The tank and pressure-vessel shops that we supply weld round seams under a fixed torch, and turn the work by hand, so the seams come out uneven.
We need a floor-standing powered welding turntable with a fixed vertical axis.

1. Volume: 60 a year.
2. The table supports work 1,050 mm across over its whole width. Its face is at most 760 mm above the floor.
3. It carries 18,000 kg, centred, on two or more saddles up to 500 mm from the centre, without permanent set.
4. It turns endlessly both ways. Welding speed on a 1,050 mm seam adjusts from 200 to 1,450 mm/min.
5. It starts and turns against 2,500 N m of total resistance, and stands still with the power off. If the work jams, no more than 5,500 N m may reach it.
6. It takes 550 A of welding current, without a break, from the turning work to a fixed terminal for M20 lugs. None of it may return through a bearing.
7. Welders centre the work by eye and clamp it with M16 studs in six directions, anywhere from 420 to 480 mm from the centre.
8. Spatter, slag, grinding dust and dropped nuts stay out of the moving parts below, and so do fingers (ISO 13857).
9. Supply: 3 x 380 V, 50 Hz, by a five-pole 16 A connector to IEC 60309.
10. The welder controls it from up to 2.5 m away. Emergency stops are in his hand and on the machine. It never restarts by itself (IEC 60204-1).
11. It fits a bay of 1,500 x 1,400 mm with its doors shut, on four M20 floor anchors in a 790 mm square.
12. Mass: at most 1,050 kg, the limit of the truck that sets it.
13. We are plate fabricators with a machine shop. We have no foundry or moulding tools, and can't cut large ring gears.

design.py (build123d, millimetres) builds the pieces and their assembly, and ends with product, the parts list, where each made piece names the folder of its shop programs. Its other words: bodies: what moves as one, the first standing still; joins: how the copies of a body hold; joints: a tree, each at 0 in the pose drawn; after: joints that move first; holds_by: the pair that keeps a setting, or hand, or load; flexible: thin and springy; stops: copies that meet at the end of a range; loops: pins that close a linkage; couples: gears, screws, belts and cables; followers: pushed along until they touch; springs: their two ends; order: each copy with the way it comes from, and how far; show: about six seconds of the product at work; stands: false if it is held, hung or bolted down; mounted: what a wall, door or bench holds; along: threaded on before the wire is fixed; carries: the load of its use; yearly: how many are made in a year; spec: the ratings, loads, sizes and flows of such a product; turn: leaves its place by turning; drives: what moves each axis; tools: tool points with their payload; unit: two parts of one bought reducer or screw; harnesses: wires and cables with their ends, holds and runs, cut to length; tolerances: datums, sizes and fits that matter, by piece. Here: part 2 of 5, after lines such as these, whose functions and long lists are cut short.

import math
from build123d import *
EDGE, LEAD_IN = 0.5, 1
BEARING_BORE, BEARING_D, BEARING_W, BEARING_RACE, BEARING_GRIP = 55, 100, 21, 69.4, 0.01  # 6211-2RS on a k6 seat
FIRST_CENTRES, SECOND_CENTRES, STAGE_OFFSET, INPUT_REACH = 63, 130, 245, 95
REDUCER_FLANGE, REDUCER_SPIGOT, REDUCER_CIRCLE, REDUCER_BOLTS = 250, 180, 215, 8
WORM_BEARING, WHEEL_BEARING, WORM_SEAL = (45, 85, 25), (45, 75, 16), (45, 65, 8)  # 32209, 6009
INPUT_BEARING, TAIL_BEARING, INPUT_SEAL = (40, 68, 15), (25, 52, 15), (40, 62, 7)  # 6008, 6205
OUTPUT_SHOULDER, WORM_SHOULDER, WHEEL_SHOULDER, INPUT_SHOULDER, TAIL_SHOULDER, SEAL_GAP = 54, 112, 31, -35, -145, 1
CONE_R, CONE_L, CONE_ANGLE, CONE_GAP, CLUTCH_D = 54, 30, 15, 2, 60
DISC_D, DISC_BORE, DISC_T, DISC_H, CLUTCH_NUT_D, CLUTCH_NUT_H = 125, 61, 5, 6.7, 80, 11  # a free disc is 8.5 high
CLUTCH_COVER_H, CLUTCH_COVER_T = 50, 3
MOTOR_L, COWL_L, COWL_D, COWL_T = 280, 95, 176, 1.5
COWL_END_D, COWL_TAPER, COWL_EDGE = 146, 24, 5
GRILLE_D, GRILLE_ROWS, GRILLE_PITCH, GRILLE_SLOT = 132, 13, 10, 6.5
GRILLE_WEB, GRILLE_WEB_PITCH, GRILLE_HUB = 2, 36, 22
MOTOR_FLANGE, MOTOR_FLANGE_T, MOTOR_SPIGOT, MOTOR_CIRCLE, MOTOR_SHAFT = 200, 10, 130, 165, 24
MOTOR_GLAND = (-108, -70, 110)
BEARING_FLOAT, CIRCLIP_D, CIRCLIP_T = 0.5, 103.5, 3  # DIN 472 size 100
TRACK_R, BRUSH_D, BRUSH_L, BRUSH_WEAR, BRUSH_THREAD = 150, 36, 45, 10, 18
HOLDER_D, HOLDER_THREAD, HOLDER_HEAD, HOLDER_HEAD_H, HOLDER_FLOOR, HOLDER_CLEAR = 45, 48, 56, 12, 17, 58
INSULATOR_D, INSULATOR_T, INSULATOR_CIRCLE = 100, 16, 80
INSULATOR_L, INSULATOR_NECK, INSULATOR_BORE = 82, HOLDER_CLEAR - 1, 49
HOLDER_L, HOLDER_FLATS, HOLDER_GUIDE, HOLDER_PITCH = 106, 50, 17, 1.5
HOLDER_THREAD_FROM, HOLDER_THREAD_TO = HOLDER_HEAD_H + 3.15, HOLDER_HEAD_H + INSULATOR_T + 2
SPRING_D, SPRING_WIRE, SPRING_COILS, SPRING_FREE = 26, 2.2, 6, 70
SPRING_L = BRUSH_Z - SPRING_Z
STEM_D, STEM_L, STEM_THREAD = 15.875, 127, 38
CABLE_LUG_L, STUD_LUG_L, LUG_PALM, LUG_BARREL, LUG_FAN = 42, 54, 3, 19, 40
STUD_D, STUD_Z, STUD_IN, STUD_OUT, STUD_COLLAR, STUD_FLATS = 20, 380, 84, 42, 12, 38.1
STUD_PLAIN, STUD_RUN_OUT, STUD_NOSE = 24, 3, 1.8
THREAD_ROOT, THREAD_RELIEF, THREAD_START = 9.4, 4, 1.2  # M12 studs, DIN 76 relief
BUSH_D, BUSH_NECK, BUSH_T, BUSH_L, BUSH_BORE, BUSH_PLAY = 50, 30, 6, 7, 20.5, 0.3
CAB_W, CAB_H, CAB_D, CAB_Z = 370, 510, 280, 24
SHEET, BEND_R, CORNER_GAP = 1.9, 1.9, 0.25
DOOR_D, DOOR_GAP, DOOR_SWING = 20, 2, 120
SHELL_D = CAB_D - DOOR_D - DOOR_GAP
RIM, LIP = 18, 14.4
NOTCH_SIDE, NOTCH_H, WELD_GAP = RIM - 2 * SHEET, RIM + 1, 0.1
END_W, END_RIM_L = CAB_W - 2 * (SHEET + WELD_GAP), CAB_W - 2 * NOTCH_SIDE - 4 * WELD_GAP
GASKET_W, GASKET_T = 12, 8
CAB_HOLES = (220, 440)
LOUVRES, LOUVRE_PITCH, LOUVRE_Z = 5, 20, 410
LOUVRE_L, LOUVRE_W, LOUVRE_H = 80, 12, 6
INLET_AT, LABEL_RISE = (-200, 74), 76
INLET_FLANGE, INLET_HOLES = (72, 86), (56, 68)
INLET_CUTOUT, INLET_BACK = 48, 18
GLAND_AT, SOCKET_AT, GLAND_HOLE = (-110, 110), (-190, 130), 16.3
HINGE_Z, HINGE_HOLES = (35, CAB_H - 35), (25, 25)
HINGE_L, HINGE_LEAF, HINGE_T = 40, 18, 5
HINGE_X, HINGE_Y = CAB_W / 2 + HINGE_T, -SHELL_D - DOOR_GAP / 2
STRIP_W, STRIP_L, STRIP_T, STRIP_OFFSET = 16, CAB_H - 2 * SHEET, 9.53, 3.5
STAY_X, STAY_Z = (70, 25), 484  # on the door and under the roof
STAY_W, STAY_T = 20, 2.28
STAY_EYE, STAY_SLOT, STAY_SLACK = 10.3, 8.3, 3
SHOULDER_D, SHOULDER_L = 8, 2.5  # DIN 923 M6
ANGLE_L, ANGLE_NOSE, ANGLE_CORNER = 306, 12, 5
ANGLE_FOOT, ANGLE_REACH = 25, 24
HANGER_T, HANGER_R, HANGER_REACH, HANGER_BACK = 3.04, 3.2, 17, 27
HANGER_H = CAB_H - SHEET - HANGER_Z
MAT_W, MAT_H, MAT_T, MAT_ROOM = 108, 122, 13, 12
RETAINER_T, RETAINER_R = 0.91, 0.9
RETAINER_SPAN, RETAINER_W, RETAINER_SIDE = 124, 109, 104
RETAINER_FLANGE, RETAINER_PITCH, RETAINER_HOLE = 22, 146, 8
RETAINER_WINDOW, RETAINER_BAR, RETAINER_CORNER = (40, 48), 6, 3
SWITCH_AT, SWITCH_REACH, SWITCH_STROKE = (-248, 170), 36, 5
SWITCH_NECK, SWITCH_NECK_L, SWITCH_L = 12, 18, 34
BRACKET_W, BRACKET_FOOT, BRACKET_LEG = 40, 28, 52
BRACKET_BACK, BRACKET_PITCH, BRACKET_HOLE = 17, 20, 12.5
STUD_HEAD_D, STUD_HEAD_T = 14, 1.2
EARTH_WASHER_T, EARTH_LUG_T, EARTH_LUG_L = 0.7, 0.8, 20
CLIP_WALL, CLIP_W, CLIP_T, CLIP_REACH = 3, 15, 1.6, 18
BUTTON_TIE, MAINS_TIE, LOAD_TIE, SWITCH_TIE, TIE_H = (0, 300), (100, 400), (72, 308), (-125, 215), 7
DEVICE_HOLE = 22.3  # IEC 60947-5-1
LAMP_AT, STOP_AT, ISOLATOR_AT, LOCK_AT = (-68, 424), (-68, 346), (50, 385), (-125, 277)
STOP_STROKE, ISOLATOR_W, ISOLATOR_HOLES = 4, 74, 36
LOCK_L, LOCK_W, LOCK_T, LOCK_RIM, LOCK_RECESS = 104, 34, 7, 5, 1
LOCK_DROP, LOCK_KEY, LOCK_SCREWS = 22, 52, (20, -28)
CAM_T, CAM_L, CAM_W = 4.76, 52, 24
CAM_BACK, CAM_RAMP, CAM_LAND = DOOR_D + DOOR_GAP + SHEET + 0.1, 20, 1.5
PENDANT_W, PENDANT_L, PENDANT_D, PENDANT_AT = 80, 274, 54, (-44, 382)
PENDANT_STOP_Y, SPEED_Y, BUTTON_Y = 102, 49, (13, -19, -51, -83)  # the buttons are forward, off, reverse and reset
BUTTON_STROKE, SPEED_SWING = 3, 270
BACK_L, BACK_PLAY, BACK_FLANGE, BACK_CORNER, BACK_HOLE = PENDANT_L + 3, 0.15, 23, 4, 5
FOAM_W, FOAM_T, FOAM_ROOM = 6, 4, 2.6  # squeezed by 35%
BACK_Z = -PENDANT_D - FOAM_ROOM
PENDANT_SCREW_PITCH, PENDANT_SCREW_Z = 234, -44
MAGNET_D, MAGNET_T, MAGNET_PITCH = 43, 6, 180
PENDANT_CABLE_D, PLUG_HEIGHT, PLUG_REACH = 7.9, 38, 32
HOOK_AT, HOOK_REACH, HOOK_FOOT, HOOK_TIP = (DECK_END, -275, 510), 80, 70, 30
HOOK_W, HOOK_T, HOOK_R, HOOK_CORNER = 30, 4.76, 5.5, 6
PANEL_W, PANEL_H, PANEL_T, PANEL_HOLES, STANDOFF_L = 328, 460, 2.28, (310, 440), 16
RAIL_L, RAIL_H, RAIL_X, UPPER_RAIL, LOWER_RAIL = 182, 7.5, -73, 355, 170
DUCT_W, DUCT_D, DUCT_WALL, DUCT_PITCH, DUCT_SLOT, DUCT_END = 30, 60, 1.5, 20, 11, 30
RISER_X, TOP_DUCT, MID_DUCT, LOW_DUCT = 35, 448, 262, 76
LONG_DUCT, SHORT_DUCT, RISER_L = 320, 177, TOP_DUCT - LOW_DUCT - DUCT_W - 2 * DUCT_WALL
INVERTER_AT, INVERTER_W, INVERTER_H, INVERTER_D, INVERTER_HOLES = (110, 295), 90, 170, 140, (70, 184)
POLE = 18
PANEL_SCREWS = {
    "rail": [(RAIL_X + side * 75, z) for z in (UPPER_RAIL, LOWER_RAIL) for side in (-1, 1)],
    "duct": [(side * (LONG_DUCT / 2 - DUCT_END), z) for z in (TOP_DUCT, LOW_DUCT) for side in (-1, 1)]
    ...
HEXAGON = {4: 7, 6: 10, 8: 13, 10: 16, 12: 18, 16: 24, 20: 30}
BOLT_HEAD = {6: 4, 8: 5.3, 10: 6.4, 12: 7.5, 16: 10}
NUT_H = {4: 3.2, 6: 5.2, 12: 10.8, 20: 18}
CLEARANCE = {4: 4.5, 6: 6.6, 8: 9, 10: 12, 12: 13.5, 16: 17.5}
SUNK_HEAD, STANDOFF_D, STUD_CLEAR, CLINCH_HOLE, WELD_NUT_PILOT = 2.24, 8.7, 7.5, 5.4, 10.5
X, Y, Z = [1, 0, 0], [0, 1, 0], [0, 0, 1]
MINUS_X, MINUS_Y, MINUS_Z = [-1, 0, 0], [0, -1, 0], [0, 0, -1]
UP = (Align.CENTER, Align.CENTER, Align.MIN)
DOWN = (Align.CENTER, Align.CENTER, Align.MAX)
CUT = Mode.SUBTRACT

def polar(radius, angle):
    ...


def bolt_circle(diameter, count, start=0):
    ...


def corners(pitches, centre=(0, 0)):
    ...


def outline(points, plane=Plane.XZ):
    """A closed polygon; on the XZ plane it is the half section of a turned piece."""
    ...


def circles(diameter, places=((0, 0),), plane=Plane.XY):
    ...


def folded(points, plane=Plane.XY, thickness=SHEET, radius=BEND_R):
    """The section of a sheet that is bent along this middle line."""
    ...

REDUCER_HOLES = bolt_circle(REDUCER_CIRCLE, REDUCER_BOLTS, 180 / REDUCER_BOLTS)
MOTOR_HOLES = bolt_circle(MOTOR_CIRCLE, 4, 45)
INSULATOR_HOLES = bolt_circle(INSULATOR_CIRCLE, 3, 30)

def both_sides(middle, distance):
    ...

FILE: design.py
def make_clutch_nut():
    with BuildPart() as piece:
        Cylinder(CLUTCH_NUT_D / 2, CLUTCH_NUT_H, align=DOWN)
        chamfer(piece.edges().group_by(Axis.Z)[-1], 3)
        Hole(CLUTCH_D / 2)
        with PolarLocations(CLUTCH_NUT_D / 2, 4):  # for a hook spanner
            Box(6, 7, CLUTCH_NUT_H, align=DOWN, mode=CUT)
    return piece.part


def make_clutch_cover():
    """Keeps hands from the clutch and the shaft's end; its seat on the reducer is z = 0."""
    rim, mouth, top, wall = REDUCER_FLANGE / 2, REDUCER_SPIGOT / 2 + EDGE, DISC_D / 2 + 12, CLUTCH_COVER_T
    with BuildPart() as piece:
        revolve(outline([(mouth, 0), (rim, 0), (rim, wall), (mouth + wall, wall), (mouth + wall, 2 * wall), (top + wall, CLUTCH_COVER_H),
                         (0, CLUTCH_COVER_H), (0, CLUTCH_COVER_H - wall), (top, CLUTCH_COVER_H - wall), (mouth, 2 * wall)]))
        with Locations(*REDUCER_HOLES[::2]):
            Hole(CLEARANCE[12] / 2)
    return piece.part


def make_second_worm():
    """The size 130's worm, with the size 063's wheel on its end; teeth as pitch bodies."""
    with BuildPart() as piece:
        extrude(circles(WORM_BEARING[0], plane=Plane.XY.offset(-138)), 138 + STAGE_OFFSET + 56)
        Cylinder(24.5, 110)
        for shoulder in both_sides(Plane.XY, WORM_SHOULDER - 0.1):
            extrude(circles(54, plane=shoulder), -12)
        with Locations((0, 0, STAGE_OFFSET)):
            Cylinder(26, 2 * WHEEL_SHOULDER - 0.2)
            Cylinder(49, 24)
    return piece.part


def make_first_worm():
    """The size 063's worm with its keyed input bore; the motor's face is z = 0."""
    neck, tail, front, back = INPUT_BEARING[0] / 2, TAIL_BEARING[0] / 2, INPUT_SHOULDER - 0.1, TAIL_SHOULDER + 0.1
    with BuildPart() as piece:
        revolve(outline([(0, -5), (neck, -5), (neck, front), (23, front), (23, -45), (neck, -48), (neck, -58), (13.5, -62), (13.5, -136),
                         (16, -138), (16, back), (tail, back), (tail, -159), (0, -159)]))
        Cylinder(MOTOR_SHAFT / 2, 53, align=DOWN, mode=CUT)
        Box(MOTOR_SHAFT / 2 + 3.3, 8, 53, align=(Align.MIN, Align.CENTER, Align.MAX), mode=CUT)
    return piece.part


def make_ball_bearing(bore, outside, width):
    height = (outside - bore) / 2
    with BuildPart() as piece:
        with BuildSketch(Plane.XZ):
            for inner in (bore / 2 + 0.05, outside / 2 - 0.3 * height):
                with Locations((inner, 0)):
                    Rectangle(0.3 * height, width, align=Align.MIN)
            with Locations(((bore + outside) / 4, width / 2)):  # the balls are drawn as one ring
                Circle(0.3 * height)
        revolve()
    return piece.part


def make_taper_bearing(bore, outside, width):
    inner, outer, step = bore / 2 + 0.05, outside / 2, (outside - bore) / 10
    with BuildPart() as piece:
        revolve(outline([(inner, 0), (inner + 2.2 * step, 0), (inner + step, width - 1), (inner, width - 1)]))
        revolve(outline([(outer - 0.7 * step, 5), (outer, 5), (outer, width), (outer - 2 * step, width)]))
        with BuildSketch(Plane.XZ):  # the rollers are drawn as one ring
            with Locations((inner + 2.7 * step, width / 2)):
                Rectangle(2.5 * step, 0.55 * width, rotation=13)
        revolve()
    return piece.part


def make_lip_seal(bore, outside, width):
    """DIN 3760 A, open toward the oil at z = 0."""
    lip, out = bore / 2, outside / 2
    with BuildPart() as piece:
        revolve(outline([(out, 0), (out, width), (lip + 1, width), (lip, 2), (lip + 1, 1), (lip + 3, 1),
                         (lip + 3, width - 2), (out - 2, width - 2), (out - 2, 0)]))
    return piece.part


def make_motor():
    """Bought, IEC 90L B5: the flange's seat is z = 0, the body stands toward +z."""
    with BuildPart() as piece:
        revolve(outline([(0, -3.5), (MOTOR_SPIGOT / 2 - 0.02, -3.5), (MOTOR_SPIGOT / 2 - 0.02, 0), (MOTOR_FLANGE / 2, 0),
                         (MOTOR_FLANGE / 2, MOTOR_FLANGE_T), (56, MOTOR_FLANGE_T), (62, 48), (74, 52), (74, 215), (45, 232), (0, 232)]))
        with BuildSketch(Plane.XY.offset(56)):  # cooling fins
            with PolarLocations(80, 28):
                Rectangle(20, 3)
            Circle(COWL_D / 2 - 1.5, mode=Mode.INTERSECT)
        extrude(amount=150)
        with BuildSketch(Plane.YZ.offset(-60)):  # terminal box
            with Locations((0, MOTOR_GLAND[2])):
                RectangleRounded(96, 96, 10)
        extrude(amount=-64)
        with BuildSketch(Plane.YZ.offset(-124)):  # its lid, with four screws
            with Locations((0, MOTOR_GLAND[2])):
                RectangleRounded(100, 100, 12)
        extrude(amount=-10)
        fillet(piece.edges().group_by(Axis.X)[0], 4)
        extrude(circles(9, corners((76, 76), (0, MOTOR_GLAND[2])), Plane.YZ.offset(-134)), -3)
        extrude(circles(18, [MOTOR_GLAND[::2]], Plane.XZ), -MOTOR_GLAND[1])
        for start, length in ((48, 4), (55, 11)):  # cable gland and its cap nut
            with BuildSketch(Plane.XZ.offset(start)):
                with Locations(MOTOR_GLAND[::2]):
                    RegularPolygon(11, 6, major_radius=False)
            extrude(amount=length)
        extrude(circles(CLEARANCE[10], MOTOR_HOLES), MOTOR_FLANGE_T, mode=CUT)
        Hole(12.55)
        extrude(circles(81, plane=Plane.XY.offset(69.9)), 120.2, mode=CUT)
    return piece.part


def make_motor_cowl():
    out, end, mouth = COWL_D / 2, COWL_END_D / 2, MOTOR_L - COWL_L
    with BuildPart() as piece:
        for wall, mode in ((0, Mode.ADD), (COWL_T, CUT)):
            with BuildSketch(Plane.XZ) as half:
                Polygon((0, mouth), (out - wall, mouth), (out - wall, MOTOR_L - COWL_TAPER), (end - wall, MOTOR_L - wall), (0, MOTOR_L - wall), align=None)
                fillet([v for v in half.vertices() if v.X > 1 and v.Y > mouth + 1], COWL_EDGE - wall)
            revolve(mode=mode)
        for angle in (90, 210, 330):  # screw heads
            extrude(circles(8, [(0, mouth + 10)], Plane.YZ.rotated((0, 0, angle)).offset(out - 1)), 4)
        with BuildSketch(Plane.XY.offset(MOTOR_L)):  # air grille: level slots round a hub, crossed by three webs
            with GridLocations(0, GRILLE_PITCH, 1, GRILLE_ROWS):
                Rectangle(COWL_D, GRILLE_SLOT)
            Circle(GRILLE_D / 2, mode=Mode.INTERSECT)
            with GridLocations(GRILLE_WEB_PITCH, 0, 3, 1):
                Rectangle(GRILLE_WEB, COWL_D, mode=CUT)
            Circle(GRILLE_HUB / 2, mode=CUT)
        extrude(amount=-2 * COWL_T, mode=CUT)
    return piece.part


def make_motor_shaft():
    with BuildPart() as piece:
        revolve(outline([(0, -50), (MOTOR_SHAFT / 2 - 0.01, -50), (MOTOR_SHAFT / 2 - 0.01, 0), (12.5, 0), (12.5, 70), (40, 70), (40, 190),
                         (12.5, 190), (12.5, 236), (66, 236), (66, 239), (18, 239), (18, 266), (0, 266)]))
        with Locations((MOTOR_SHAFT / 2 - 0.5, 0, -26)):  # key 8 x 7
            Box(7, 8, 40)
        with BuildSketch(Plane.XY.offset(239)):  # fan
            with PolarLocations(40, 7):
                Rectangle(48, 2)
        extrude(amount=24)
    return piece.part


# ---------------------------------------------------------------- Welding return and grease line

def make_brush_holder():
    head, thread, body, bore = HOLDER_HEAD / 2, HOLDER_THREAD / 2, HOLDER_D / 2, BRUSH_D / 2
    with BuildPart() as piece:
        revolve(outline([(HOLDER_GUIDE / 2, 0), (head - LEAD_IN, 0), (head, LEAD_IN), (head, HOLDER_HEAD_H), (body, HOLDER_HEAD_H),
                         (body, HOLDER_THREAD_FROM), (thread, HOLDER_THREAD_FROM), (thread, HOLDER_THREAD_TO - thread + body),
                         (body, HOLDER_THREAD_TO), (body, HOLDER_L - EDGE), (body - EDGE, HOLDER_L), (bore + EDGE, HOLDER_L),
                         (bore, HOLDER_L - EDGE), (bore, HOLDER_FLOOR), (HOLDER_GUIDE / 2, HOLDER_FLOOR)]))
        Box(HOLDER_FLATS, 2 * HOLDER_HEAD, HOLDER_L, align=UP, mode=Mode.INTERSECT)  # spanner flats
    return piece.part


def make_brush_insulator():
    """Its neck lines the deck's hole and stands well above the deck, so that brush dust finds no ledge between holder and frame."""
    rim, neck, bore = INSULATOR_D / 2, INSULATOR_NECK / 2, INSULATOR_BORE / 2
    with BuildPart() as piece:
        revolve(outline([(HOLDER_THREAD / 2, 0), (rim, 0), (rim, INSULATOR_T), (neck, INSULATOR_T), (neck, INSULATOR_L - LEAD_IN),
                         (neck - LEAD_IN, INSULATOR_L), (bore, INSULATOR_L), (bore, INSULATOR_T), (HOLDER_THREAD / 2, INSULATOR_T)]))
        with Locations(*INSULATOR_HOLES):
            Hole(CLEARANCE[6] / 2)
    return piece.part


def make_brush():
    with BuildPart() as piece:
        Cylinder(BRUSH_D / 2 - 0.05, BRUSH_L, align=UP)
        chamfer(piece.edges().filter_by(GeomType.CIRCLE), 1)
        Cylinder(6, BRUSH_THREAD + 3, align=UP, mode=CUT)
    return piece.part


def stud_end(shoulder, tip):
    """Half section of an M12 end, from its relief at the shoulder to its tip."""
    way = math.copysign(1, tip - shoulder)
    start = shoulder + way * THREAD_RELIEF
    return [(THREAD_ROOT / 2, shoulder), (THREAD_ROOT / 2, start), (6, start), (6, tip - way * THREAD_START), (6 - THREAD_START, tip), (0, tip)]


def make_brush_stem():
    top = STEM_L - BRUSH_THREAD
    with BuildPart() as piece:
        revolve(outline([*stud_end(STEM_THREAD, 0)[::-1], (STEM_D / 2, STEM_THREAD), (STEM_D / 2, top), *stud_end(top, STEM_L)]))
    return piece.part


def make_brush_spring():
    with BuildPart() as piece:
        Cylinder(SPRING_D / 2, SPRING_L, align=UP)
        Hole(SPRING_D / 2 - SPRING_WIRE)
    return piece.part


def make_return_stud():
    with BuildPart() as piece:
        extrude(circles(STUD_D, plane=Plane.XY.offset(-STUD_IN)), STUD_IN + STUD_COLLAR + STUD_OUT)
        chamfer(piece.edges().filter_by(GeomType.CIRCLE), STUD_NOSE)
        with BuildSketch():
            RegularPolygon(STUD_FLATS / 2, 6, major_radius=False)
        extrude(amount=STUD_COLLAR)
    return piece.part


def make_stud_bush():
    bore, neck = BUSH_BORE / 2, (BUSH_NECK - BUSH_PLAY) / 2
    with BuildPart() as piece:
        revolve(outline([(bore, -BUSH_L), (neck - EDGE, -BUSH_L), (neck, EDGE - BUSH_L), (neck, 0), (BUSH_D / 2, 0),
                         (BUSH_D / 2, BUSH_T - EDGE), (BUSH_D / 2 - EDGE, BUSH_T), (bore, BUSH_T)]))
    return piece.part


def make_cable_lug():
    with BuildPart() as piece:
        with BuildSketch():
            with Locations((5, 0)):
                SlotOverall(34, 24)
        extrude(amount=LUG_PALM)
        extrude(circles(LUG_BARREL, [(0, LUG_PALM / 2)], Plane.YZ.offset(CABLE_LUG_L)), 16 - CABLE_LUG_L)
        Hole(6.5)
    return piece.part


def make_stud_lug():
    with BuildPart() as piece:
        with BuildSketch():
            Circle(16)
            Rectangle(STUD_LUG_L - 22, 18, align=(Align.MIN, Align.CENTER))
        extrude(amount=LUG_PALM)
        extrude(circles(LUG_BARREL, [(0, LUG_PALM / 2)], Plane.YZ.offset(STUD_LUG_L)), -26)
        Hole(10.5)
    return piece.part


def make_grease_fitting():
    with BuildPart() as piece:
        with BuildSketch():
            RegularPolygon(6.5, 6, major_radius=False)
        extrude(amount=8)
        Cylinder(6, 18, align=UP)
        Cylinder(5, 7, align=DOWN)
        Hole(2)
    return piece.part


def make_grease_nipple():
    with BuildPart() as piece:
        revolve(outline([(0, -5.5), (5, -5.5), (5, 0), (4, 4), (2.4, 7), (3.25, 9), (3.25, 10), (2, 12), (0, 12)]))
        with BuildSketch():
            RegularPolygon(5.5, 6, major_radius=False)
        extrude(amount=4)
        Hole(1)
    return piece.part


# ---------------------------------------------------------------- Cabinet

LEFT_WALL = Plane((-CAB_W / 2, 0, 0), x_dir=(0, -1, 0), z_dir=(-1, 0, 0))
RIGHT_WALL = Plane.YZ.offset(CAB_W / 2)
BACK_WALL = Plane.XZ.offset(SHEET)
INLET_CENTRE = (-INLET_AT[0], INLET_AT[1])
HINGE_SCREWS = [hole for z in HINGE_Z for hole in corners(HINGE_HOLES, (HINGE_Y, z))]
SHELL_HINGE_HOLES = [hole for hole in HINGE_SCREWS if hole[0] > HINGE_Y]
DOOR_HINGE_HOLES = [hole for hole in HINGE_SCREWS if hole[0] < HINGE_Y]
STRIP_HOLES = [(0, z) for _, z in DOOR_HINGE_HOLES]
CAB_BOLTS = corners(CAB_HOLES, (0, CAB_H / 2))
STANDOFFS = corners(PANEL_HOLES, (0, CAB_H / 2))
ISOLATOR_SCREWS = corners((ISOLATOR_HOLES, ISOLATOR_HOLES))
SHELL_HOLES = [(LEFT_WALL, INLET_CUTOUT, [INLET_CENTRE]), (LEFT_WALL, CLEARANCE[4], corners(INLET_HOLES, INLET_CENTRE)),
               (RIGHT_WALL, CLEARANCE[4], SHELL_HINGE_HOLES), (RIGHT_WALL, GLAND_HOLE, [GLAND_AT, SOCKET_AT]),
               (BACK_WALL, 10, CAB_BOLTS), (BACK_WALL, STANDOFF_D, STANDOFFS)]
LOUVRE_FIELDS = [(LEFT_WALL, SHELL_D / 2), (RIGHT_WALL, -SHELL_D / 2)]
DOOR_HOLES = [(LAMP_AT, DEVICE_HOLE, [(0, 0)]), (STOP_AT, DEVICE_HOLE, [(0, 0)]),
              (ISOLATOR_AT, 12, [(0, 0)]), (ISOLATOR_AT, CLEARANCE[4], ISOLATOR_SCREWS),
              (LOCK_AT, 20.3, [(0, 0), (0, -LOCK_KEY)]), (LOCK_AT, CLEARANCE[4], [(0, y) for y in LOCK_SCREWS])]
RETAINER_WINDOWS = corners([size + RETAINER_BAR for size in RETAINER_WINDOW])
RETAINER_STUDS = bolt_circle(RETAINER_PITCH, 2, 90)
BRACKET_STUDS = [(-BRACKET_BACK, side * BRACKET_PITCH / 2) for side in (-1, 1)]
STAY_PINS = [Vector(STAY_X[0], SHEET + ANGLE_REACH - CAB_D), Vector(STAY_X[1], SHEET + HANGER_BACK - SHELL_D)]
STAY_SHUT = STAY_PINS[1] - STAY_PINS[0]
STAY_OPEN = STAY_PINS[1] - (HINGE_X, HINGE_Y) - (STAY_PINS[0] - (HINGE_X, HINGE_Y)).rotate(Axis.Z, DOOR_SWING)
STAY_L = round(STAY_OPEN.length - (STAY_SLOT - SHOULDER_D) / 2, 1)
PANEL_NUTS = [place for places in PANEL_SCREWS.values() for place in places]


def louvre_hood():
    """The form that the louvre tool raises, open toward -y."""
    l, w = LOUVRE_L / 2, LOUVRE_W / 2
    with BuildPart() as form:
        extrude(outline([(-w, 0), (w, 0), (-w, LOUVRE_H)], Plane.YZ), l, both=True)
        extrude(outline([(-l, 0), (l, 0), (l - LOUVRE_H, LOUVRE_H), (LOUVRE_H - l, LOUVRE_H)]), w, both=True, mode=Mode.INTERSECT)
    return form.part


def make_cabinet_shell():
    """Back and both sides in one sheet, with a rim and a sealing lip at the front."""
    side, front = (CAB_W - SHEET) / 2, SHEET / 2 - SHELL_D
    half = [(side, -SHEET / 2), (side, front), (CAB_W / 2 - RIM, front), (CAB_W / 2 - RIM, -SHELL_D - LIP)]
    hood = louvre_hood()
    with BuildPart() as piece:
        extrude(folded([(-x, y) for x, y in half[::-1]] + half), CAB_H, dir=Z)
        with Locations((0, -SHELL_D, 0), (0, -SHELL_D, CAB_H)):  # the lips stop short of the end panels' rims
            Box(CAB_W - 2 * NOTCH_SIDE, 3 * LIP, 2 * NOTCH_H, mode=CUT)
        for wall, middle in LOUVRE_FIELDS:
            for sunk, mode in ((0, Mode.ADD), (SHEET, CUT)):
                with Locations(wall * Pos(middle, LOUVRE_Z, -sunk)):
                    with GridLocations(0, LOUVRE_PITCH, 1, LOUVRES):
                        add(hood, mode=mode)
        for wall, diameter, places in SHELL_HOLES:
            extrude(circles(diameter, places, wall), -SHEET, mode=CUT)
    return piece.part


def make_cabinet_end():
    """Roof or floor, welded in between the shell's walls; its outer face is z = 0."""
    front = SHEET / 2 - SHELL_D
    with BuildPart() as piece:
        extrude(folded([(-SHELL_D / 2, SHEET / 2), (front, SHEET / 2), (front, RIM), (-SHELL_D - LIP, RIM)], Plane.YZ),
                END_RIM_L / 2, dir=(1, 0, 0), both=True)
        with BuildSketch() as plan:
            with Locations((0, -SHEET - WELD_GAP)):
                Rectangle(END_W, SHELL_D - 2 * SHEET - BEND_R - WELD_GAP, align=(Align.CENTER, Align.MAX))
            fillet(plan.vertices().group_by(Axis.Y)[-1], BEND_R)
        extrude(amount=SHEET)
    return piece.part


def tray(width, length, depth):
    """Four flanges bent down from the face z = 0, for corners that are welded."""
    edge = SHEET + BEND_R
    with BuildPart() as box:
        for plane, across, along in ((Plane.XZ, width, length), (Plane.YZ, length, width)):
            half = (across - SHEET) / 2
            extrude(folded([(-half, -depth), (-half, -SHEET / 2), (half, -SHEET / 2), (half, -depth)], plane),
                    along / 2 - edge, dir=plane.z_dir, both=True)
        with Locations((0, 0, -edge)):  # the flanges run on to close the corners
            with GridLocations(width - SHEET, 0, 2, 1):
                Box(SHEET, length, depth - edge, align=DOWN)
            with GridLocations(0, length - SHEET, 1, 2):
                Box(width - 2 * (SHEET + CORNER_GAP), SHEET, depth - edge, align=DOWN)
    return box.part


def make_door():
    """Its outer face is z = 0, its lower edge y = 0."""
    blank = tray(CAB_W, CAB_H, DOOR_D)
    with BuildPart() as piece:
        with Locations((0, CAB_H / 2)):
            add(blank)
        for at, diameter, places in DOOR_HOLES:
            extrude(circles(diameter, places, Plane((*at, 0))), -SHEET, mode=CUT)
        with Locations(*[(CAB_W / 2, z, -CAB_D - y) for y, z in DOOR_HINGE_HOLES]):
            Cylinder(CLEARANCE[4] / 2, 4 * SHEET, rotation=(0, 90, 0), mode=CUT)
    return piece.part


def make_hinge_strip():  # tapped backing for both hinges, welded inside wall and door from corner to corner
    with BuildPart() as piece:
        with BuildSketch():
            with Locations((STRIP_OFFSET, CAB_H / 2)):
                Rectangle(STRIP_W, STRIP_L)
        extrude(amount=STRIP_T)
        with Locations(*STRIP_HOLES):
            Hole(2)
    return piece.part


def make_door_stay():  # the end of its slot stops the opening door
    slot = STAY_L - round(STAY_SHUT.length) + STAY_SLACK
    with BuildPart() as piece:
        with BuildSketch():
            with Locations((STAY_L / 2, 0)):
                SlotCenterToCenter(STAY_L, STAY_W)
            with Locations((STAY_L - slot / 2, 0)):
                SlotCenterToCenter(slot, STAY_SLOT, mode=CUT)
        extrude(amount=STAY_T)
        Hole(STAY_EYE / 2)  # hooks over a cap screw's head, so that the door can be freed without a tool
    return piece.part


def stay_anchor(reach, leg, thickness, radius, hole_x):
    """A long angle that spreads the stay's pull over a panel; the stay runs on z = 0, and the leg ends at z = leg."""
    level, heel = math.copysign(thickness / 2, leg), thickness / 2 - reach
    with BuildPart() as angle:
        extrude(folded([(ANGLE_NOSE, level), (heel, level), (heel, leg)], Plane.YZ, thickness, radius), ANGLE_L / 2, dir=X, both=True)
        fillet(angle.edges().filter_by(Axis.Z).group_by(Axis.Y)[-1], ANGLE_CORNER)
        with Locations((hole_x, 0)):
            Hole(CLEARANCE[6] / 2)
    return angle.part


def make_stay_angle():  # on the door
    return stay_anchor(ANGLE_REACH, -ANGLE_FOOT, SHEET, BEND_R, STAY_X[0])


def make_stay_hanger():  # under the roof
    return stay_anchor(HANGER_REACH, HANGER_H, HANGER_T, HANGER_R, STAY_X[1])


def make_door_gasket():  # soft EPDM sponge, 25 kPa at a quarter's squeeze
    with BuildPart() as piece:
        with BuildSketch():
            RectangleRounded(CAB_W - 2 * RIM + GASKET_W, CAB_H - 2 * RIM + GASKET_W, 6)
            RectangleRounded(CAB_W - 2 * RIM - GASKET_W, CAB_H - 2 * RIM - GASKET_W, 3, mode=CUT)
        extrude(amount=GASKET_T)
    return piece.part


def make_filter_mat():  # open-cell foam that keeps grinding dust out
    with BuildPart() as piece:
        Box(MAT_W, MAT_H, MAT_T, align=UP)
    return piece.part


def make_filter_retainer():  # presses the mat on the wall behind the louvres
    foot, top, span, side = STUD_HEAD_T + RETAINER_T / 2, MAT_ROOM + RETAINER_T / 2, RETAINER_SPAN / 2, RETAINER_W / 2
    half = [(span, top), (span, foot), (span + RETAINER_FLANGE, foot)]
    with BuildPart() as piece:
        extrude(folded([(-y, z) for y, z in half[::-1]] + half, Plane.YZ, RETAINER_T, RETAINER_R), RETAINER_SIDE / 2, dir=X, both=True)
        extrude(folded([(-side, EDGE), (-side, top), (side, top), (side, EDGE)], Plane.XZ, RETAINER_T, RETAINER_R), RETAINER_SIDE / 2, dir=Y, both=True)
        with BuildSketch():
            with Locations(*RETAINER_WINDOWS):
                RectangleRounded(*RETAINER_WINDOW, RETAINER_CORNER)
        extrude(amount=MAT_T, mode=CUT)
        with Locations(*RETAINER_STUDS):
            Hole(RETAINER_HOLE / 2)
    return piece.part


def make_switch_bracket():  # carries the door switch on the left wall
    with BuildPart() as piece:
        extrude(folded([(-BRACKET_FOOT, SHEET / 2), (SHEET / 2, SHEET / 2), (SHEET / 2, BRACKET_LEG)], Plane.XZ), BRACKET_W / 2, dir=Y, both=True)
        with Locations(*BRACKET_STUDS):
            Hole(STUD_CLEAR / 2)
        extrude(circles(BRACKET_HOLE, [(0, SWITCH_REACH)], Plane.YZ), SHEET, mode=CUT)
    return piece.part


def make_mounting_plate():
    with BuildPart() as piece:
        with BuildSketch():
            with Locations((0, CAB_H / 2)):
                RectangleRounded(PANEL_W, PANEL_H, 4)
        extrude(amount=-PANEL_T)
        with Locations(*STANDOFFS):
            Hole(3.5)
        with Locations(*PANEL_NUTS):  # for M4 clinch nuts
            Hole(CLINCH_HOLE / 2)
    return piece.part


def make_lock_cam():  # its ramp is greased
    side, ramp = CAM_W / 2, (CAM_T - CAM_LAND) / math.tan(math.radians(CAM_RAMP))
    with BuildPart() as piece:
        with BuildSketch():
            with Locations((side, 0)):
                RectangleRounded(CAM_L + side, CAM_W, 2, align=(Align.MAX, Align.CENTER))
            Rectangle(8.2, 8.2, mode=CUT)
        extrude(amount=CAM_T)
        extrude(outline([(side - ramp, CAM_T), (side, CAM_LAND), (side, CAM_T)], Plane.YZ), CAM_L, both=True, mode=CUT)  # draws the door in
    return piece.part


# ---------------------------------------------------------------- Hand pendant

PENDANT_HOLES = [(0, y) for y in (PENDANT_STOP_Y, SPEED_Y, *BUTTON_Y)]
PENDANT_SCREWS = [(side * PENDANT_SCREW_PITCH / 2, PENDANT_SCREW_Z) for side in (-1, 1)]
PENDANT_FOOT = Plane((0, -PENDANT_L / 2, -PENDANT_D / 2), x_dir=X, z_dir=MINUS_Y)
MAGNETS = bolt_circle(MAGNET_PITCH, 2, 90)


def make_pendant_box():
    with BuildPart() as piece:
        add(tray(PENDANT_W, PENDANT_L, PENDANT_D))
        with Locations(*PENDANT_HOLES):
            Hole(DEVICE_HOLE / 2)
        extrude(circles(GLAND_HOLE, plane=PENDANT_FOOT), -SHEET, mode=CUT)
        extrude(circles(CLINCH_HOLE, PENDANT_SCREWS, Plane.YZ), PENDANT_W, both=True, mode=CUT)  # for M4 clinch nuts
    return piece.part


def make_pendant_back():
    """A channel that fits over the box and presses the gasket on its edges."""
    side, floor, top = (PENDANT_W + SHEET) / 2 + BACK_PLAY, BACK_Z - SHEET / 2, BACK_Z - SHEET + BACK_FLANGE
    with BuildPart() as piece:
        extrude(folded([(-side, top), (-side, floor), (side, floor), (side, top)], Plane.XZ), BACK_L / 2, dir=Y, both=True)
        fillet(piece.edges().filter_by(Axis.X).group_by(Axis.Z)[-1], BACK_CORNER)
        extrude(circles(BACK_HOLE, PENDANT_SCREWS, Plane.YZ), PENDANT_W, both=True, mode=CUT)
        with Locations(*MAGNETS):
            Hole(CLEARANCE[4] / 2)
    return piece.part


def make_pendant_gasket():
    with BuildPart() as piece:
        with BuildSketch():
            Rectangle(PENDANT_W, BACK_L)
            RectangleRounded(PENDANT_W - 2 * FOAM_W, BACK_L - 2 * FOAM_W, FOAM_T, mode=CUT)
        extrude(amount=FOAM_T)
    return piece.part


def make_cable_hook():
    """Its long leg is welded to the deck's edge, z = 0; the coil lies on y = 0."""
    middle = HOOK_T / 2
    with BuildPart() as piece:
        extrude(folded([(HOOK_FOOT, middle), (-middle, middle), (-middle, HOOK_REACH), (HOOK_TIP, HOOK_REACH)], Plane.YZ, HOOK_T, HOOK_R),
                HOOK_W / 2, dir=X, both=True)
        ends = piece.edges().filter_by(Axis.Z).group_by(Axis.Y)
        fillet(ends[-2] + ends[-1], HOOK_CORNER)
    return piece.part


def make_pot_magnet():
    with BuildPart() as piece:
        Cylinder(MAGNET_D / 2, MAGNET_T, align=UP)
        chamfer(piece.edges().group_by(Axis.Z)[-1], 2)
        Hole(2)
    return piece.part


def make_pendant_plug():
    """IEC 61076-2-101 M12, angled; z = 0 is the wall under its socket, and the cable leaves toward +x."""
    outlet = Plane((0, 0, PLUG_HEIGHT), z_dir=X)
    with BuildPart() as piece:
        revolve(outline([(0, 14), (4.1, 14), (4.1, 6), (6, 6), (6, 14), (9.5, 14), (9.5, 23), (8, 23), (8, 25), (10, 25),
                         (10, PLUG_HEIGHT + 10), (8, PLUG_HEIGHT + 12), (0, PLUG_HEIGHT + 12)]))
        extrude(circles(16, plane=outlet), PLUG_REACH - 8)
        with BuildSketch(outlet.offset(PLUG_REACH)):  # cap nut
            RegularPolygon(8.5, 6, major_radius=False)
        extrude(amount=-8)
    return piece.part


# ---------------------------------------------------------------- Bought cabinet hardware

def hinge_leaf(way, knuckles, others):
    """One leaf on the wall z = 0, toward way along x; the pin lies along y."""
    section = Plane((0, 0, HINGE_T), x_dir=(1, 0, 0), z_dir=(0, -1, 0))
    with BuildPart() as leaf:
        extrude(outline([(0, 0), (way * 0.5, -HINGE_T), (way * HINGE_LEAF, -HINGE_T), (way * HINGE_LEAF, 0)], section), HINGE_L / 2, both=True)
        for start, length in knuckles:
            extrude(circles(2 * HINGE_T - 0.4, plane=section.offset(start)), length)
        for start, length in others:
            extrude(circles(2 * HINGE_T + 0.2, plane=section.offset(start)), length, mode=CUT)
        with Locations((way * HINGE_HOLES[0] / 2, 0, HINGE_T)):
            with GridLocations(0, HINGE_HOLES[1], 1, 2):
                CounterSinkHole(CLEARANCE[4] / 2, SUNK_HEAD * 2, counter_sink_angle=90)
        extrude(circles(5 if way > 0 else 5.1, plane=section), HINGE_L / 2, both=True, mode=Mode.ADD if way > 0 else CUT)
    return leaf.part


OUTER_KNUCKLES, MIDDLE_KNUCKLE = [(-HINGE_L / 2, 9.9), (HINGE_L / 2 - 10, 10)], [(10 - HINGE_L / 2, HINGE_L - 20)]


def make_fixed_hinge_leaf():
    return hinge_leaf(1, OUTER_KNUCKLES, MIDDLE_KNUCKLE)


def make_door_hinge_leaf():
    return hinge_leaf(-1, MIDDLE_KNUCKLE, OUTER_KNUCKLES)


def make_lock_body():
    with BuildPart() as piece:
        with BuildSketch():
            with Locations((0, -LOCK_DROP)):
                SlotOverall(LOCK_L, LOCK_W, rotation=90)
        extrude(amount=LOCK_T)
        fillet(piece.edges().group_by(Axis.Z)[-1], 4)
        with BuildSketch(Plane.XY.offset(LOCK_T)):  # the face round handle and key is sunk inside a rim
            with Locations((0, -LOCK_DROP)):
                SlotOverall(LOCK_L - 2 * LOCK_RIM, LOCK_W - 2 * LOCK_RIM, rotation=90)
            Circle(9, mode=CUT)
        extrude(amount=-LOCK_RECESS, mode=CUT)
        extrude(circles(20, [(0, 0), (0, -LOCK_KEY)]), 0.1 - CAM_BACK)
        Hole(6.05)
        extrude(circles(4, [(0, y) for y in LOCK_SCREWS]), 5.5, mode=CUT)
        with Locations((0, -LOCK_KEY, LOCK_T)):  # key cylinder
            Cylinder(7.5, 3, align=DOWN, mode=CUT)
            Box(2, 9, 15, align=DOWN, mode=CUT)
    return piece.part


def make_lock_handle():
    with BuildPart() as piece:
        with BuildSketch(Plane.XY.offset(LOCK_T + 0.1)):
            with Locations((0, -14)):
                SlotOverall(52, 20, rotation=90)
        extrude(amount=3.5)
        fillet(piece.edges().group_by(Axis.Z)[-1], 2)
        extrude(circles(12, plane=Plane.XY.offset(-CAM_BACK)), CAM_BACK + LOCK_T + 1)
        with Locations((0, 0, -CAM_BACK)):
            Box(8, 8, CAM_T - 0.2, align=DOWN)
        extrude(circles(6, plane=Plane.XY.offset(-CAM_BACK - CAM_T)), 13, mode=CUT)
    return piece.part


def make_warning_label():
    with BuildPart() as piece:
        with BuildSketch() as plan:
            RegularPolygon(32, 3, rotation=90)
            fillet(plan.vertices(), 2)
        extrude(amount=0.3)
    return piece.part


# ---------------------------------------------------------------- Bought panel devices: the panel's outer face is z = 0

def make_lamp():
    with BuildPart() as piece:
        revolve(outline([(0, -45), (10, -45), (10, -18), (11, -18), (11, 0), (15, 0), (15, 5), (14, 7), (0, 7)]))
    return piece.part

def make_lamp_lens():
    with BuildPart() as piece:
        with Locations((0, 0, 7)):
            Cylinder(12, 7, align=UP)
        fillet(piece.edges().group_by(Axis.Z)[-1], 4)
    return piece.part


def make_device_nut():
    with BuildPart() as piece:
        with BuildSketch():
            RegularPolygon(14, 8, major_radius=False)
        extrude(amount=7)
        Hole(11)
    return piece.part


def make_stop_legend():
    with BuildPart() as piece:
        revolve(outline([(DEVICE_HOLE / 2, 0), (31, 0), (31, 2), (30, 3), (28, 3), (27, 2), (DEVICE_HOLE / 2, 2)]))
    return piece.part


def make_stop_button_body():
    with BuildPart() as piece:
        revolve(outline([(0, -16), (11, -16), (11, 2), (14.5, 2), (14.5, 12), (13.5, 14), (7.05, 14),
                         (7.05, -2), (9, -2), (9, -10), (0, -10)]))
    return piece.part


def make_stop_mushroom():
    back = 14 + STOP_STROKE
    with BuildPart() as piece:
        with BuildSketch(Plane.XZ):
            with BuildLine():
                Polyline((0, 42), (0, -4), (8.5, -4), (8.5, -2), (7, -2), (7, back), (13, back), (15, 27), (20, 35), (20, 38))
                RadiusArc((20, 38), (0, 42), -52)
            make_face()
        revolve()
    return piece.part


def make_contact_block():
    with BuildPart() as piece:
        Cylinder(15, 16, align=DOWN)
        with Locations((0, 0, -16)):
            Box(22, 40, 28, align=DOWN)
        Cylinder(11, 15.5, align=DOWN, mode=CUT)
    return piece.part


def make_button_body():
    seat = 6 - BUTTON_STROKE
    with BuildPart() as piece:
        revolve(outline([(0, -16), (11, -16), (11, 0), (14.5, 0), (14.5, 9), (13.5, 11), (11.2, 11), (11.2, seat), (7.05, seat),
                         (7.05, -6), (9, -6), (9, -12), (0, -12)]))
    return piece.part


def make_button_cap():
    with BuildPart() as piece:
        revolve(outline([(0, -8), (8.5, -8), (8.5, -6), (7, -6), (7, 6), (11, 6), (11, 11), (10.5, 11.5), (0, 11.5)]))
    return piece.part


def make_speed_dial():
    with BuildPart() as piece:
        revolve(outline([(0, -44), (10, -44), (10, -16), (11, -16), (11, 0), (20, 0), (20, 3), (3.05, 3), (3.05, -18), (8, -18), (8, -23), (0, -23)]))
        with BuildSketch(Plane.XY.offset(3)):  # ticks
            with PolarLocations(17, 11, 90 - SPEED_SWING / 2, SPEED_SWING, endpoint=True):
                Rectangle(4, 0.8)
        extrude(amount=-0.3, mode=CUT)
    return piece.part


def make_speed_knob():
    with BuildPart() as piece:
        revolve(outline([(0, -22), (3, -22), (3, 3.1), (13, 3.1), (13, 7), (11, 8), (10, 20), (0, 20)]))
        extrude(circles(15, plane=Plane.XY.offset(-18.1)), -3)  # the wiper's disc keeps the spindle in
        with Locations((0, 7, 3.1)):  # pointer
            Box(2.5, 15, 18, align=UP)
    return piece.part


def make_isolator_plate():
    with BuildPart() as piece:
        with BuildSketch():
            RectangleRounded(ISOLATOR_W, ISOLATOR_W, 4)
        extrude(amount=9)
        chamfer(piece.edges().group_by(Axis.Z)[-1], 1)
        revolve(outline([(31, 9), (34, 9), (33, 26), (31, 26)]))
        with Locations((0, 0, 18)):  # padlock slots
            with PolarLocations(32, 3, 90):
                Box(8, 8, 10, mode=CUT)
        Hole(4.05)
        extrude(circles(16), 4, mode=CUT)
        extrude(circles(4, ISOLATOR_SCREWS), 7.5, mode=CUT)
    return piece.part


def make_isolator_knob():
    with BuildPart() as piece:
        extrude(outline([(-33, 26.5), (-29, 26.5), (-29, 20), (28, 20), (28, 28), (18, 40), (-33, 40)], Plane.YZ), 7, both=True)
        fillet(piece.edges().group_by(Axis.Z)[-1], 2)
        extrude(circles(61, plane=Plane.XY.offset(9.1)), 13)
        extrude(circles(8, plane=Plane.XY.offset(-25)), 35)
        extrude(circles(14, plane=Plane.XY.offset(3.9)), -2)  # retaining ring
    return piece.part


def make_isolator_switch():
    with BuildPart() as piece:
        Box(48, 48, 4, align=DOWN)
        Cylinder(16, 22, align=DOWN)
        with Locations((0, 0, -22)):
            Box(26, 54, 42, align=DOWN)
        Cylinder(4.05, 26, align=DOWN, mode=CUT)
        extrude(circles(CLEARANCE[4], ISOLATOR_SCREWS), -4, mode=CUT)
    return piece.part


def make_door_switch():
    with BuildPart() as piece:
        with BuildSketch():
            RectangleRounded(28, 18, 2)
        extrude(amount=-SWITCH_L)
        Cylinder(SWITCH_NECK / 2, SWITCH_NECK_L, align=UP)
        Cylinder(3.55, SWITCH_NECK_L, align=UP, mode=CUT)
    return piece.part


def make_door_switch_plunger():
    with BuildPart() as piece:
        with Locations((0, 0, 2)):
            Cylinder(3.5, CAB_D - SHEET + SWITCH_AT[0] - 2, align=UP)
        fillet(piece.edges().group_by(Axis.Z)[-1], 2)
    return piece.part


def make_mains_inlet():
    """IEC 60309, 16 A, five poles, with its spring lid folded back underneath."""
    with BuildPart() as piece:
        with BuildSketch():
            RectangleRounded(*INLET_FLANGE, 6)
        extrude(amount=5)
        fillet(piece.edges().group_by(Axis.Z)[-1], 1.5)
        revolve(outline([(0, -INLET_BACK), (INLET_CUTOUT / 2 - 1, -INLET_BACK), (INLET_CUTOUT / 2 - 1, 0),
                         (31, 0), (31, 8), (28.5, 9), (28, 54), (21.98, 54), (21.98, 16), (0, 16)]))
        with Locations((0, 28, 8)):  # rib over the keyway
            Box(5, 3, 46, align=UP)
        with Locations((0, -33, 48)):  # lid hinge
            Box(22, 16, 10)
        with BuildSketch(Plane((0, -38, 50), x_dir=(1, 0, 0), z_dir=(0, *polar(1, 155)))):
            with Locations((0, -22)):
                Circle(26)
        extrude(amount=6)
        extrude(circles(CLEARANCE[4], corners(INLET_HOLES)), 5, mode=CUT)
    return piece.part


def make_mains_connector():
    with BuildPart() as piece:
        revolve(outline([(0, 17), (22, 17), (22, 54), (27, 54), (27, 62), (25, 74), (19, 112), (17, 113), (16, 128), (14, 130), (0, 130)]))
        for z in range(78, 110, 7):  # grip ribs
            r = 25 - (z - 74) * 6 / 38
            revolve(outline([(r - 2, z), (r + 1.5, z), (r + 1.2, z + 3), (r - 2, z + 3)]))
        extrude(outline([(-27, 56), (27, 56), (26.5, 76), (20.5, 111), (-20.5, 111), (-26.5, 76)], Plane.YZ), 1.5, both=True)  # ribs along the grip
        with Locations((0, 26, 64)):  # catch between the body's halves
            Box(9, 5, 12)
        with Locations((0, 0, 122)):  # cord clamp, with two screws
            Box(44, 12, 10)
        extrude(circles(5, [(-19, 122), (19, 122)], Plane.XZ), -8)
        extrude(circles(14, plane=Plane.XY.offset(130)), -12, mode=CUT)
    return piece.part


def make_cable_gland():
    with BuildPart() as piece:
        revolve(outline([(0, -8), (8, -8), (8, 0), (7.6, 0), (7.6, 5.5), (10.6, 5.5), (10.6, 19), (7.6, 25), (0, 25)]))
        with BuildSketch():
            RegularPolygon(9.5, 6, major_radius=False)
        extrude(amount=3.5)
        Hole(4.3)
    return piece.part


def make_pendant_socket():
    with BuildPart() as piece:
        with BuildSketch():
            RegularPolygon(9.5, 6, major_radius=False)
        extrude(amount=4)
        revolve(outline([(0, -14), (8, -14), (8, 0), (7.5, 0), (7.5, 14), (6, 14), (6, 5), (4, 5), (4, 13), (0, 13)]))
    return piece.part


# ---------------------------------------------------------------- Bought switchgear: the rail's or plate's face is z = 0

def make_din_rail():
    half = [(13.5, 0), (13.5, RAIL_H - 1), (17.5, RAIL_H - 1), (17.5, RAIL_H), (12.5, RAIL_H), (12.5, 1)]  # IEC 60715, 35 x 7.5
    with BuildPart() as piece:
        extrude(outline(half + [(-y, z) for y, z in half[::-1]], Plane.YZ), RAIL_L / 2, both=True)
        extrude(circles(CLEARANCE[4], [(x - RAIL_X, 0) for x, _ in PANEL_SCREWS["rail"][:2]]), 1, mode=CUT)
    return piece.part


def rail_device(width, steps, poles, pitch):
    """A housing that clips on the rail; steps are (height, depth) from the rail outward, with two rows of screws on the first."""
    half = [(17.5, 0), (17.5, -1), (16.9, -1), (17.6, -4), (steps[0][0] / 2, -4)]
    for k, (height, depth) in enumerate(steps):
        half += [(height / 2, steps[k - 1][1])] * (k > 0) + [(height / 2, depth)]
    with BuildPart() as device:
        extrude(outline(half + [(-y, z) for y, z in half[::-1]], Plane.YZ), width / 2, both=True)
        with Locations((0, 0, steps[0][1])):
            with GridLocations(pitch, steps[0][0] - 14, poles, 2):
                Cylinder(min(0.35 * pitch, 3.5), 4, align=DOWN, mode=CUT)
    return device.part


def breaker(poles):
    with BuildPart() as device:
        add(rail_device(poles * POLE, [(82, 44), (45, 66)], poles, POLE))
        with Locations((0, 6, 66)):
            Box(poles * POLE - 6, 8, 9, align=UP)
    return device.part


def make_main_breaker():
    return breaker(3)


def make_control_breaker():
    return breaker(1)


def make_contactor():
    return rail_device(45, [(78, 58), (44, 80)], 5, 8.5)


def make_power_supply():
    return rail_device(34, [(90, 32), (45, 55)], 2, 10)


def make_relay():
    return rail_device(30, [(76, 28), (28, 64)], 4, 7)


def make_safety_relay():
    return rail_device(22.5, [(98, 56), (60, 110)], 4, 5)


def make_control_terminals():
    return rail_device(48, [(50, 32), (20, 40)], 8, 6)


def make_earth_terminals():
    return rail_device(24, [(50, 32), (20, 40)], 3, 8)


def make_end_clamp():
    return rail_device(5, [(46, 22), (20, 28)], 1, 5)


def make_inverter():
    with BuildPart() as piece:
        with BuildSketch():
            RectangleRounded(INVERTER_W, INVERTER_H, 4)
        extrude(amount=INVERTER_D)
        chamfer(piece.edges().group_by(Axis.Z)[-1], 2)
        with Locations((0, 0, 4)):  # heat sink
            with GridLocations(9, 0, 9, 1):
                Box(6, INVERTER_H, 30, align=UP, mode=CUT)
        Box(INVERTER_W, INVERTER_HOLES[1] + 12, 3, align=UP)
        extrude(circles(5, corners(INVERTER_HOLES)), 3, mode=CUT)
        with Locations((0, 35, INVERTER_D)):  # keypad with display, keys and knob
            Box(66, 76, 5, align=UP)
            with Locations((0, 22, 5)):
                Box(50, 18, 1, align=DOWN, mode=CUT)
            with Locations((0, -14, 5)):
                Cylinder(8, 10, align=UP)
                with GridLocations(44, 14, 2, 3):
                    Box(12, 8, 1.5, align=UP)
    return piece.part


def wire_duct(length, tee=None):
    """Slotted duct along x; its fingers are broken out where another duct joins."""
    with BuildPart() as duct:
        Box(length, DUCT_W, DUCT_D, align=UP)
        with Locations((0, 0, DUCT_WALL)):
            Box(length, DUCT_W - 2 * DUCT_WALL, DUCT_D, align=UP, mode=CUT)
        with Locations((0, 0, 8)):
            with GridLocations(DUCT_PITCH, 0, round(length / DUCT_PITCH), 1):
                Box(DUCT_SLOT, DUCT_W, DUCT_D, align=UP, mode=CUT)
        with Locations((0, 0, DUCT_D - 3)):  # grooves for the lid
            with GridLocations(0, DUCT_W, 1, 2):
                Box(length, 1.2, 4, align=DOWN, mode=CUT)
        if tee is not None:
            with Locations((tee, 0, 8)):
                Box(DUCT_W, DUCT_W, DUCT_D, align=UP, mode=CUT)
        with GridLocations(length - 2 * DUCT_END, 0, 2, 1):
            Hole(CLEARANCE[4] / 2)
    return duct.part


def make_long_duct():
    return wire_duct(LONG_DUCT, RISER_X)


def make_short_duct():
    return wire_duct(SHORT_DUCT)


def make_riser_duct():
    return wire_duct(RISER_L, 0)


def make_duct_lid(length):
    side = DUCT_W / 2
    half = [(side, 0), (side, -3), (side - 0.5, -3), (side + 0.1, -6), (side + 1.2, -6), (side + 1.2, 1.2)]
    with BuildPart() as piece:
        extrude(outline(half + [(-y, z) for y, z in half[::-1]], Plane.YZ), length / 2, both=True)
    return piece.part


def make_earth_lug():
    with BuildPart() as piece:
        with BuildSketch():
            Circle(5.5)
            Rectangle(EARTH_LUG_L - 2, 4, align=(Align.MIN, Align.CENTER))
        extrude(amount=EARTH_LUG_T)
        extrude(circles(4.8, [(0, 2.5)], Plane.YZ.offset(EARTH_LUG_L)), -9)
        Hole(3.2)
    return piece.part


def make_clip(bore):
    """DIN 3016, rubber-lined: the screw is the z axis, the line runs along y."""
    loop = Plane((-CLIP_REACH, 0, bore / 2 + CLIP_WALL), x_dir=(1, 0, 0), z_dir=(0, -1, 0))
    with BuildPart() as piece:
        with BuildSketch():
            Circle(CLIP_W / 2 - 1.5)
            Rectangle(CLIP_REACH, CLIP_W - 3, align=(Align.MAX, Align.CENTER))
        extrude(amount=CLIP_T)
        Hole(3.2)
        extrude(circles(bore + 2 * CLIP_WALL, plane=loop), CLIP_W / 2, both=True)
        extrude(circles(bore, plane=loop), CLIP_W / 2, both=True, mode=CUT)
    return piece.part


def make_tie_mount():
    with BuildPart() as piece:
        Box(28, 28, 2, align=UP)
        Box(8, 12, TIE_H, align=UP)
        with Locations((0, 0, 2)):
            Box(8, 6, 3, align=UP, mode=CUT)
    return piece.part


# ---------------------------------------------------------------- Standard parts

def shank(d, length):
    return [(d / 2, 0.6 - length), (d / 2 - 0.6, -length), (0, -length)]


def hexagon(flats, height):
    with BuildPart() as head:
        with BuildSketch():
            RegularPolygon(flats / 2, 6, major_radius=False)
        extrude(amount=height)
        revolve(outline([(0, 0), (0.49 * flats, 0), (0.59 * flats, 0.07 * flats), (0.59 * flats, height - 0.07 * flats),
                         (0.49 * flats, height), (0, height)]), mode=Mode.INTERSECT)
    return head.part


def make_hex_bolt(d, length):
    with BuildPart() as piece:
        add(hexagon(HEXAGON[d], BOLT_HEAD[d]))
        revolve(outline([(0, 0), (d / 2, 0), *shank(d, length)]))
    return piece.part


def make_nut(d, flats=None, height=None):
    with BuildPart() as piece:
        add(hexagon(flats or HEXAGON[d], height or NUT_H[d]))
        Hole(d / 2)
    return piece.part


def make_ring(bore, outside, height):
    with BuildPart() as piece:
        Cylinder(outside / 2, height, align=UP)
        Hole(bore / 2)
    return piece.part


def make_cap_screw(d, length, head, key):
    with BuildPart() as piece:
        revolve(outline([(0, d), (0.45 * head, d), (head / 2, 0.9 * d), (head / 2, 0), (d / 2, 0), *shank(d, length)]))
        with BuildSketch(Plane.XY.offset(d)):
            RegularPolygon(key / 2, 6, major_radius=False)
        extrude(amount=-0.55 * d, mode=CUT)
    return piece.part


def make_sunk_screw(d, length, key):
    with BuildPart() as piece:
        revolve(outline([(0, 0), (SUNK_HEAD * d / 2, 0), (d / 2, (1 - SUNK_HEAD) * d / 2), *shank(d, length)]))
        with BuildSketch():
            RegularPolygon(key / 2, 6, major_radius=False)
        extrude(amount=-0.44 * d, mode=CUT)
    return piece.part


def make_pan_screw(d, length):
    with BuildPart() as piece:
        revolve(outline([(0, 0.77 * d), (0.6 * d, 0.77 * d), (d, 0.35 * d), (d, 0), (d / 2, 0), *shank(d, length)]))
        with Locations((0, 0, 0.77 * d)):
            Box(d, 0.2 * d, d, mode=CUT)
            Box(0.2 * d, d, d, mode=CUT)
    return piece.part


def make_shoulder_screw():
    top = SHOULDER_L + 3.1
    with BuildPart() as piece:
        revolve(outline([(0, top), (6, top), (6.5, top - EDGE), (6.5, SHOULDER_L), (SHOULDER_D / 2, SHOULDER_L), (SHOULDER_D / 2, 0), (3, 0), *shank(6, 9)]))
        with Locations((0, 0, top)):
            Box(13, 1.6, 1.5, align=DOWN, mode=CUT)
    return piece.part


def make_stud(d, length):
    with BuildPart() as piece:
        Cylinder(d / 2, length, align=UP)
        chamfer(piece.edges().group_by(Axis.Z)[-1], 0.6)
        Cylinder(STUD_HEAD_D / 2, STUD_HEAD_T, align=DOWN)
    return piece.part


def make_clinch_nut():
    with BuildPart() as piece:
        Cylinder(3.95, 2, align=UP)
        Cylinder(CLINCH_HOLE / 2, 0.9, align=DOWN)
        Hole(2)
    return piece.part


def make_weld_nut():
    with BuildPart() as piece:
        add(hexagon(14, 6.5))
        Cylinder(WELD_NUT_PILOT / 2, 0.9, align=DOWN)
        Hole(4)
    return piece.part


def make_bearing_inner_ring():
    with BuildPart() as piece:
        add(make_ring(BEARING_BORE, BEARING_RACE, BEARING_W))
        fillet(piece.edges().filter_by(GeomType.CIRCLE).group_by(SortBy.RADIUS)[0], 1.5)
    return piece.part


def make_circlip():
    with BuildPart() as piece:
        with BuildSketch():
            Circle(CIRCLIP_D / 2)
            with Locations((3, 0)):  # it tapers toward the gap
                Circle(46.3, mode=CUT)
            with Locations(polar(46.5, -18), polar(46.5, 18)):  # eyes for the pliers
                Circle(4)
                Circle(1.75, mode=CUT)
            Rectangle(CIRCLIP_D, 22, align=(Align.MIN, Align.CENTER), mode=CUT)
        extrude(amount=CIRCLIP_T)
    return piece.part
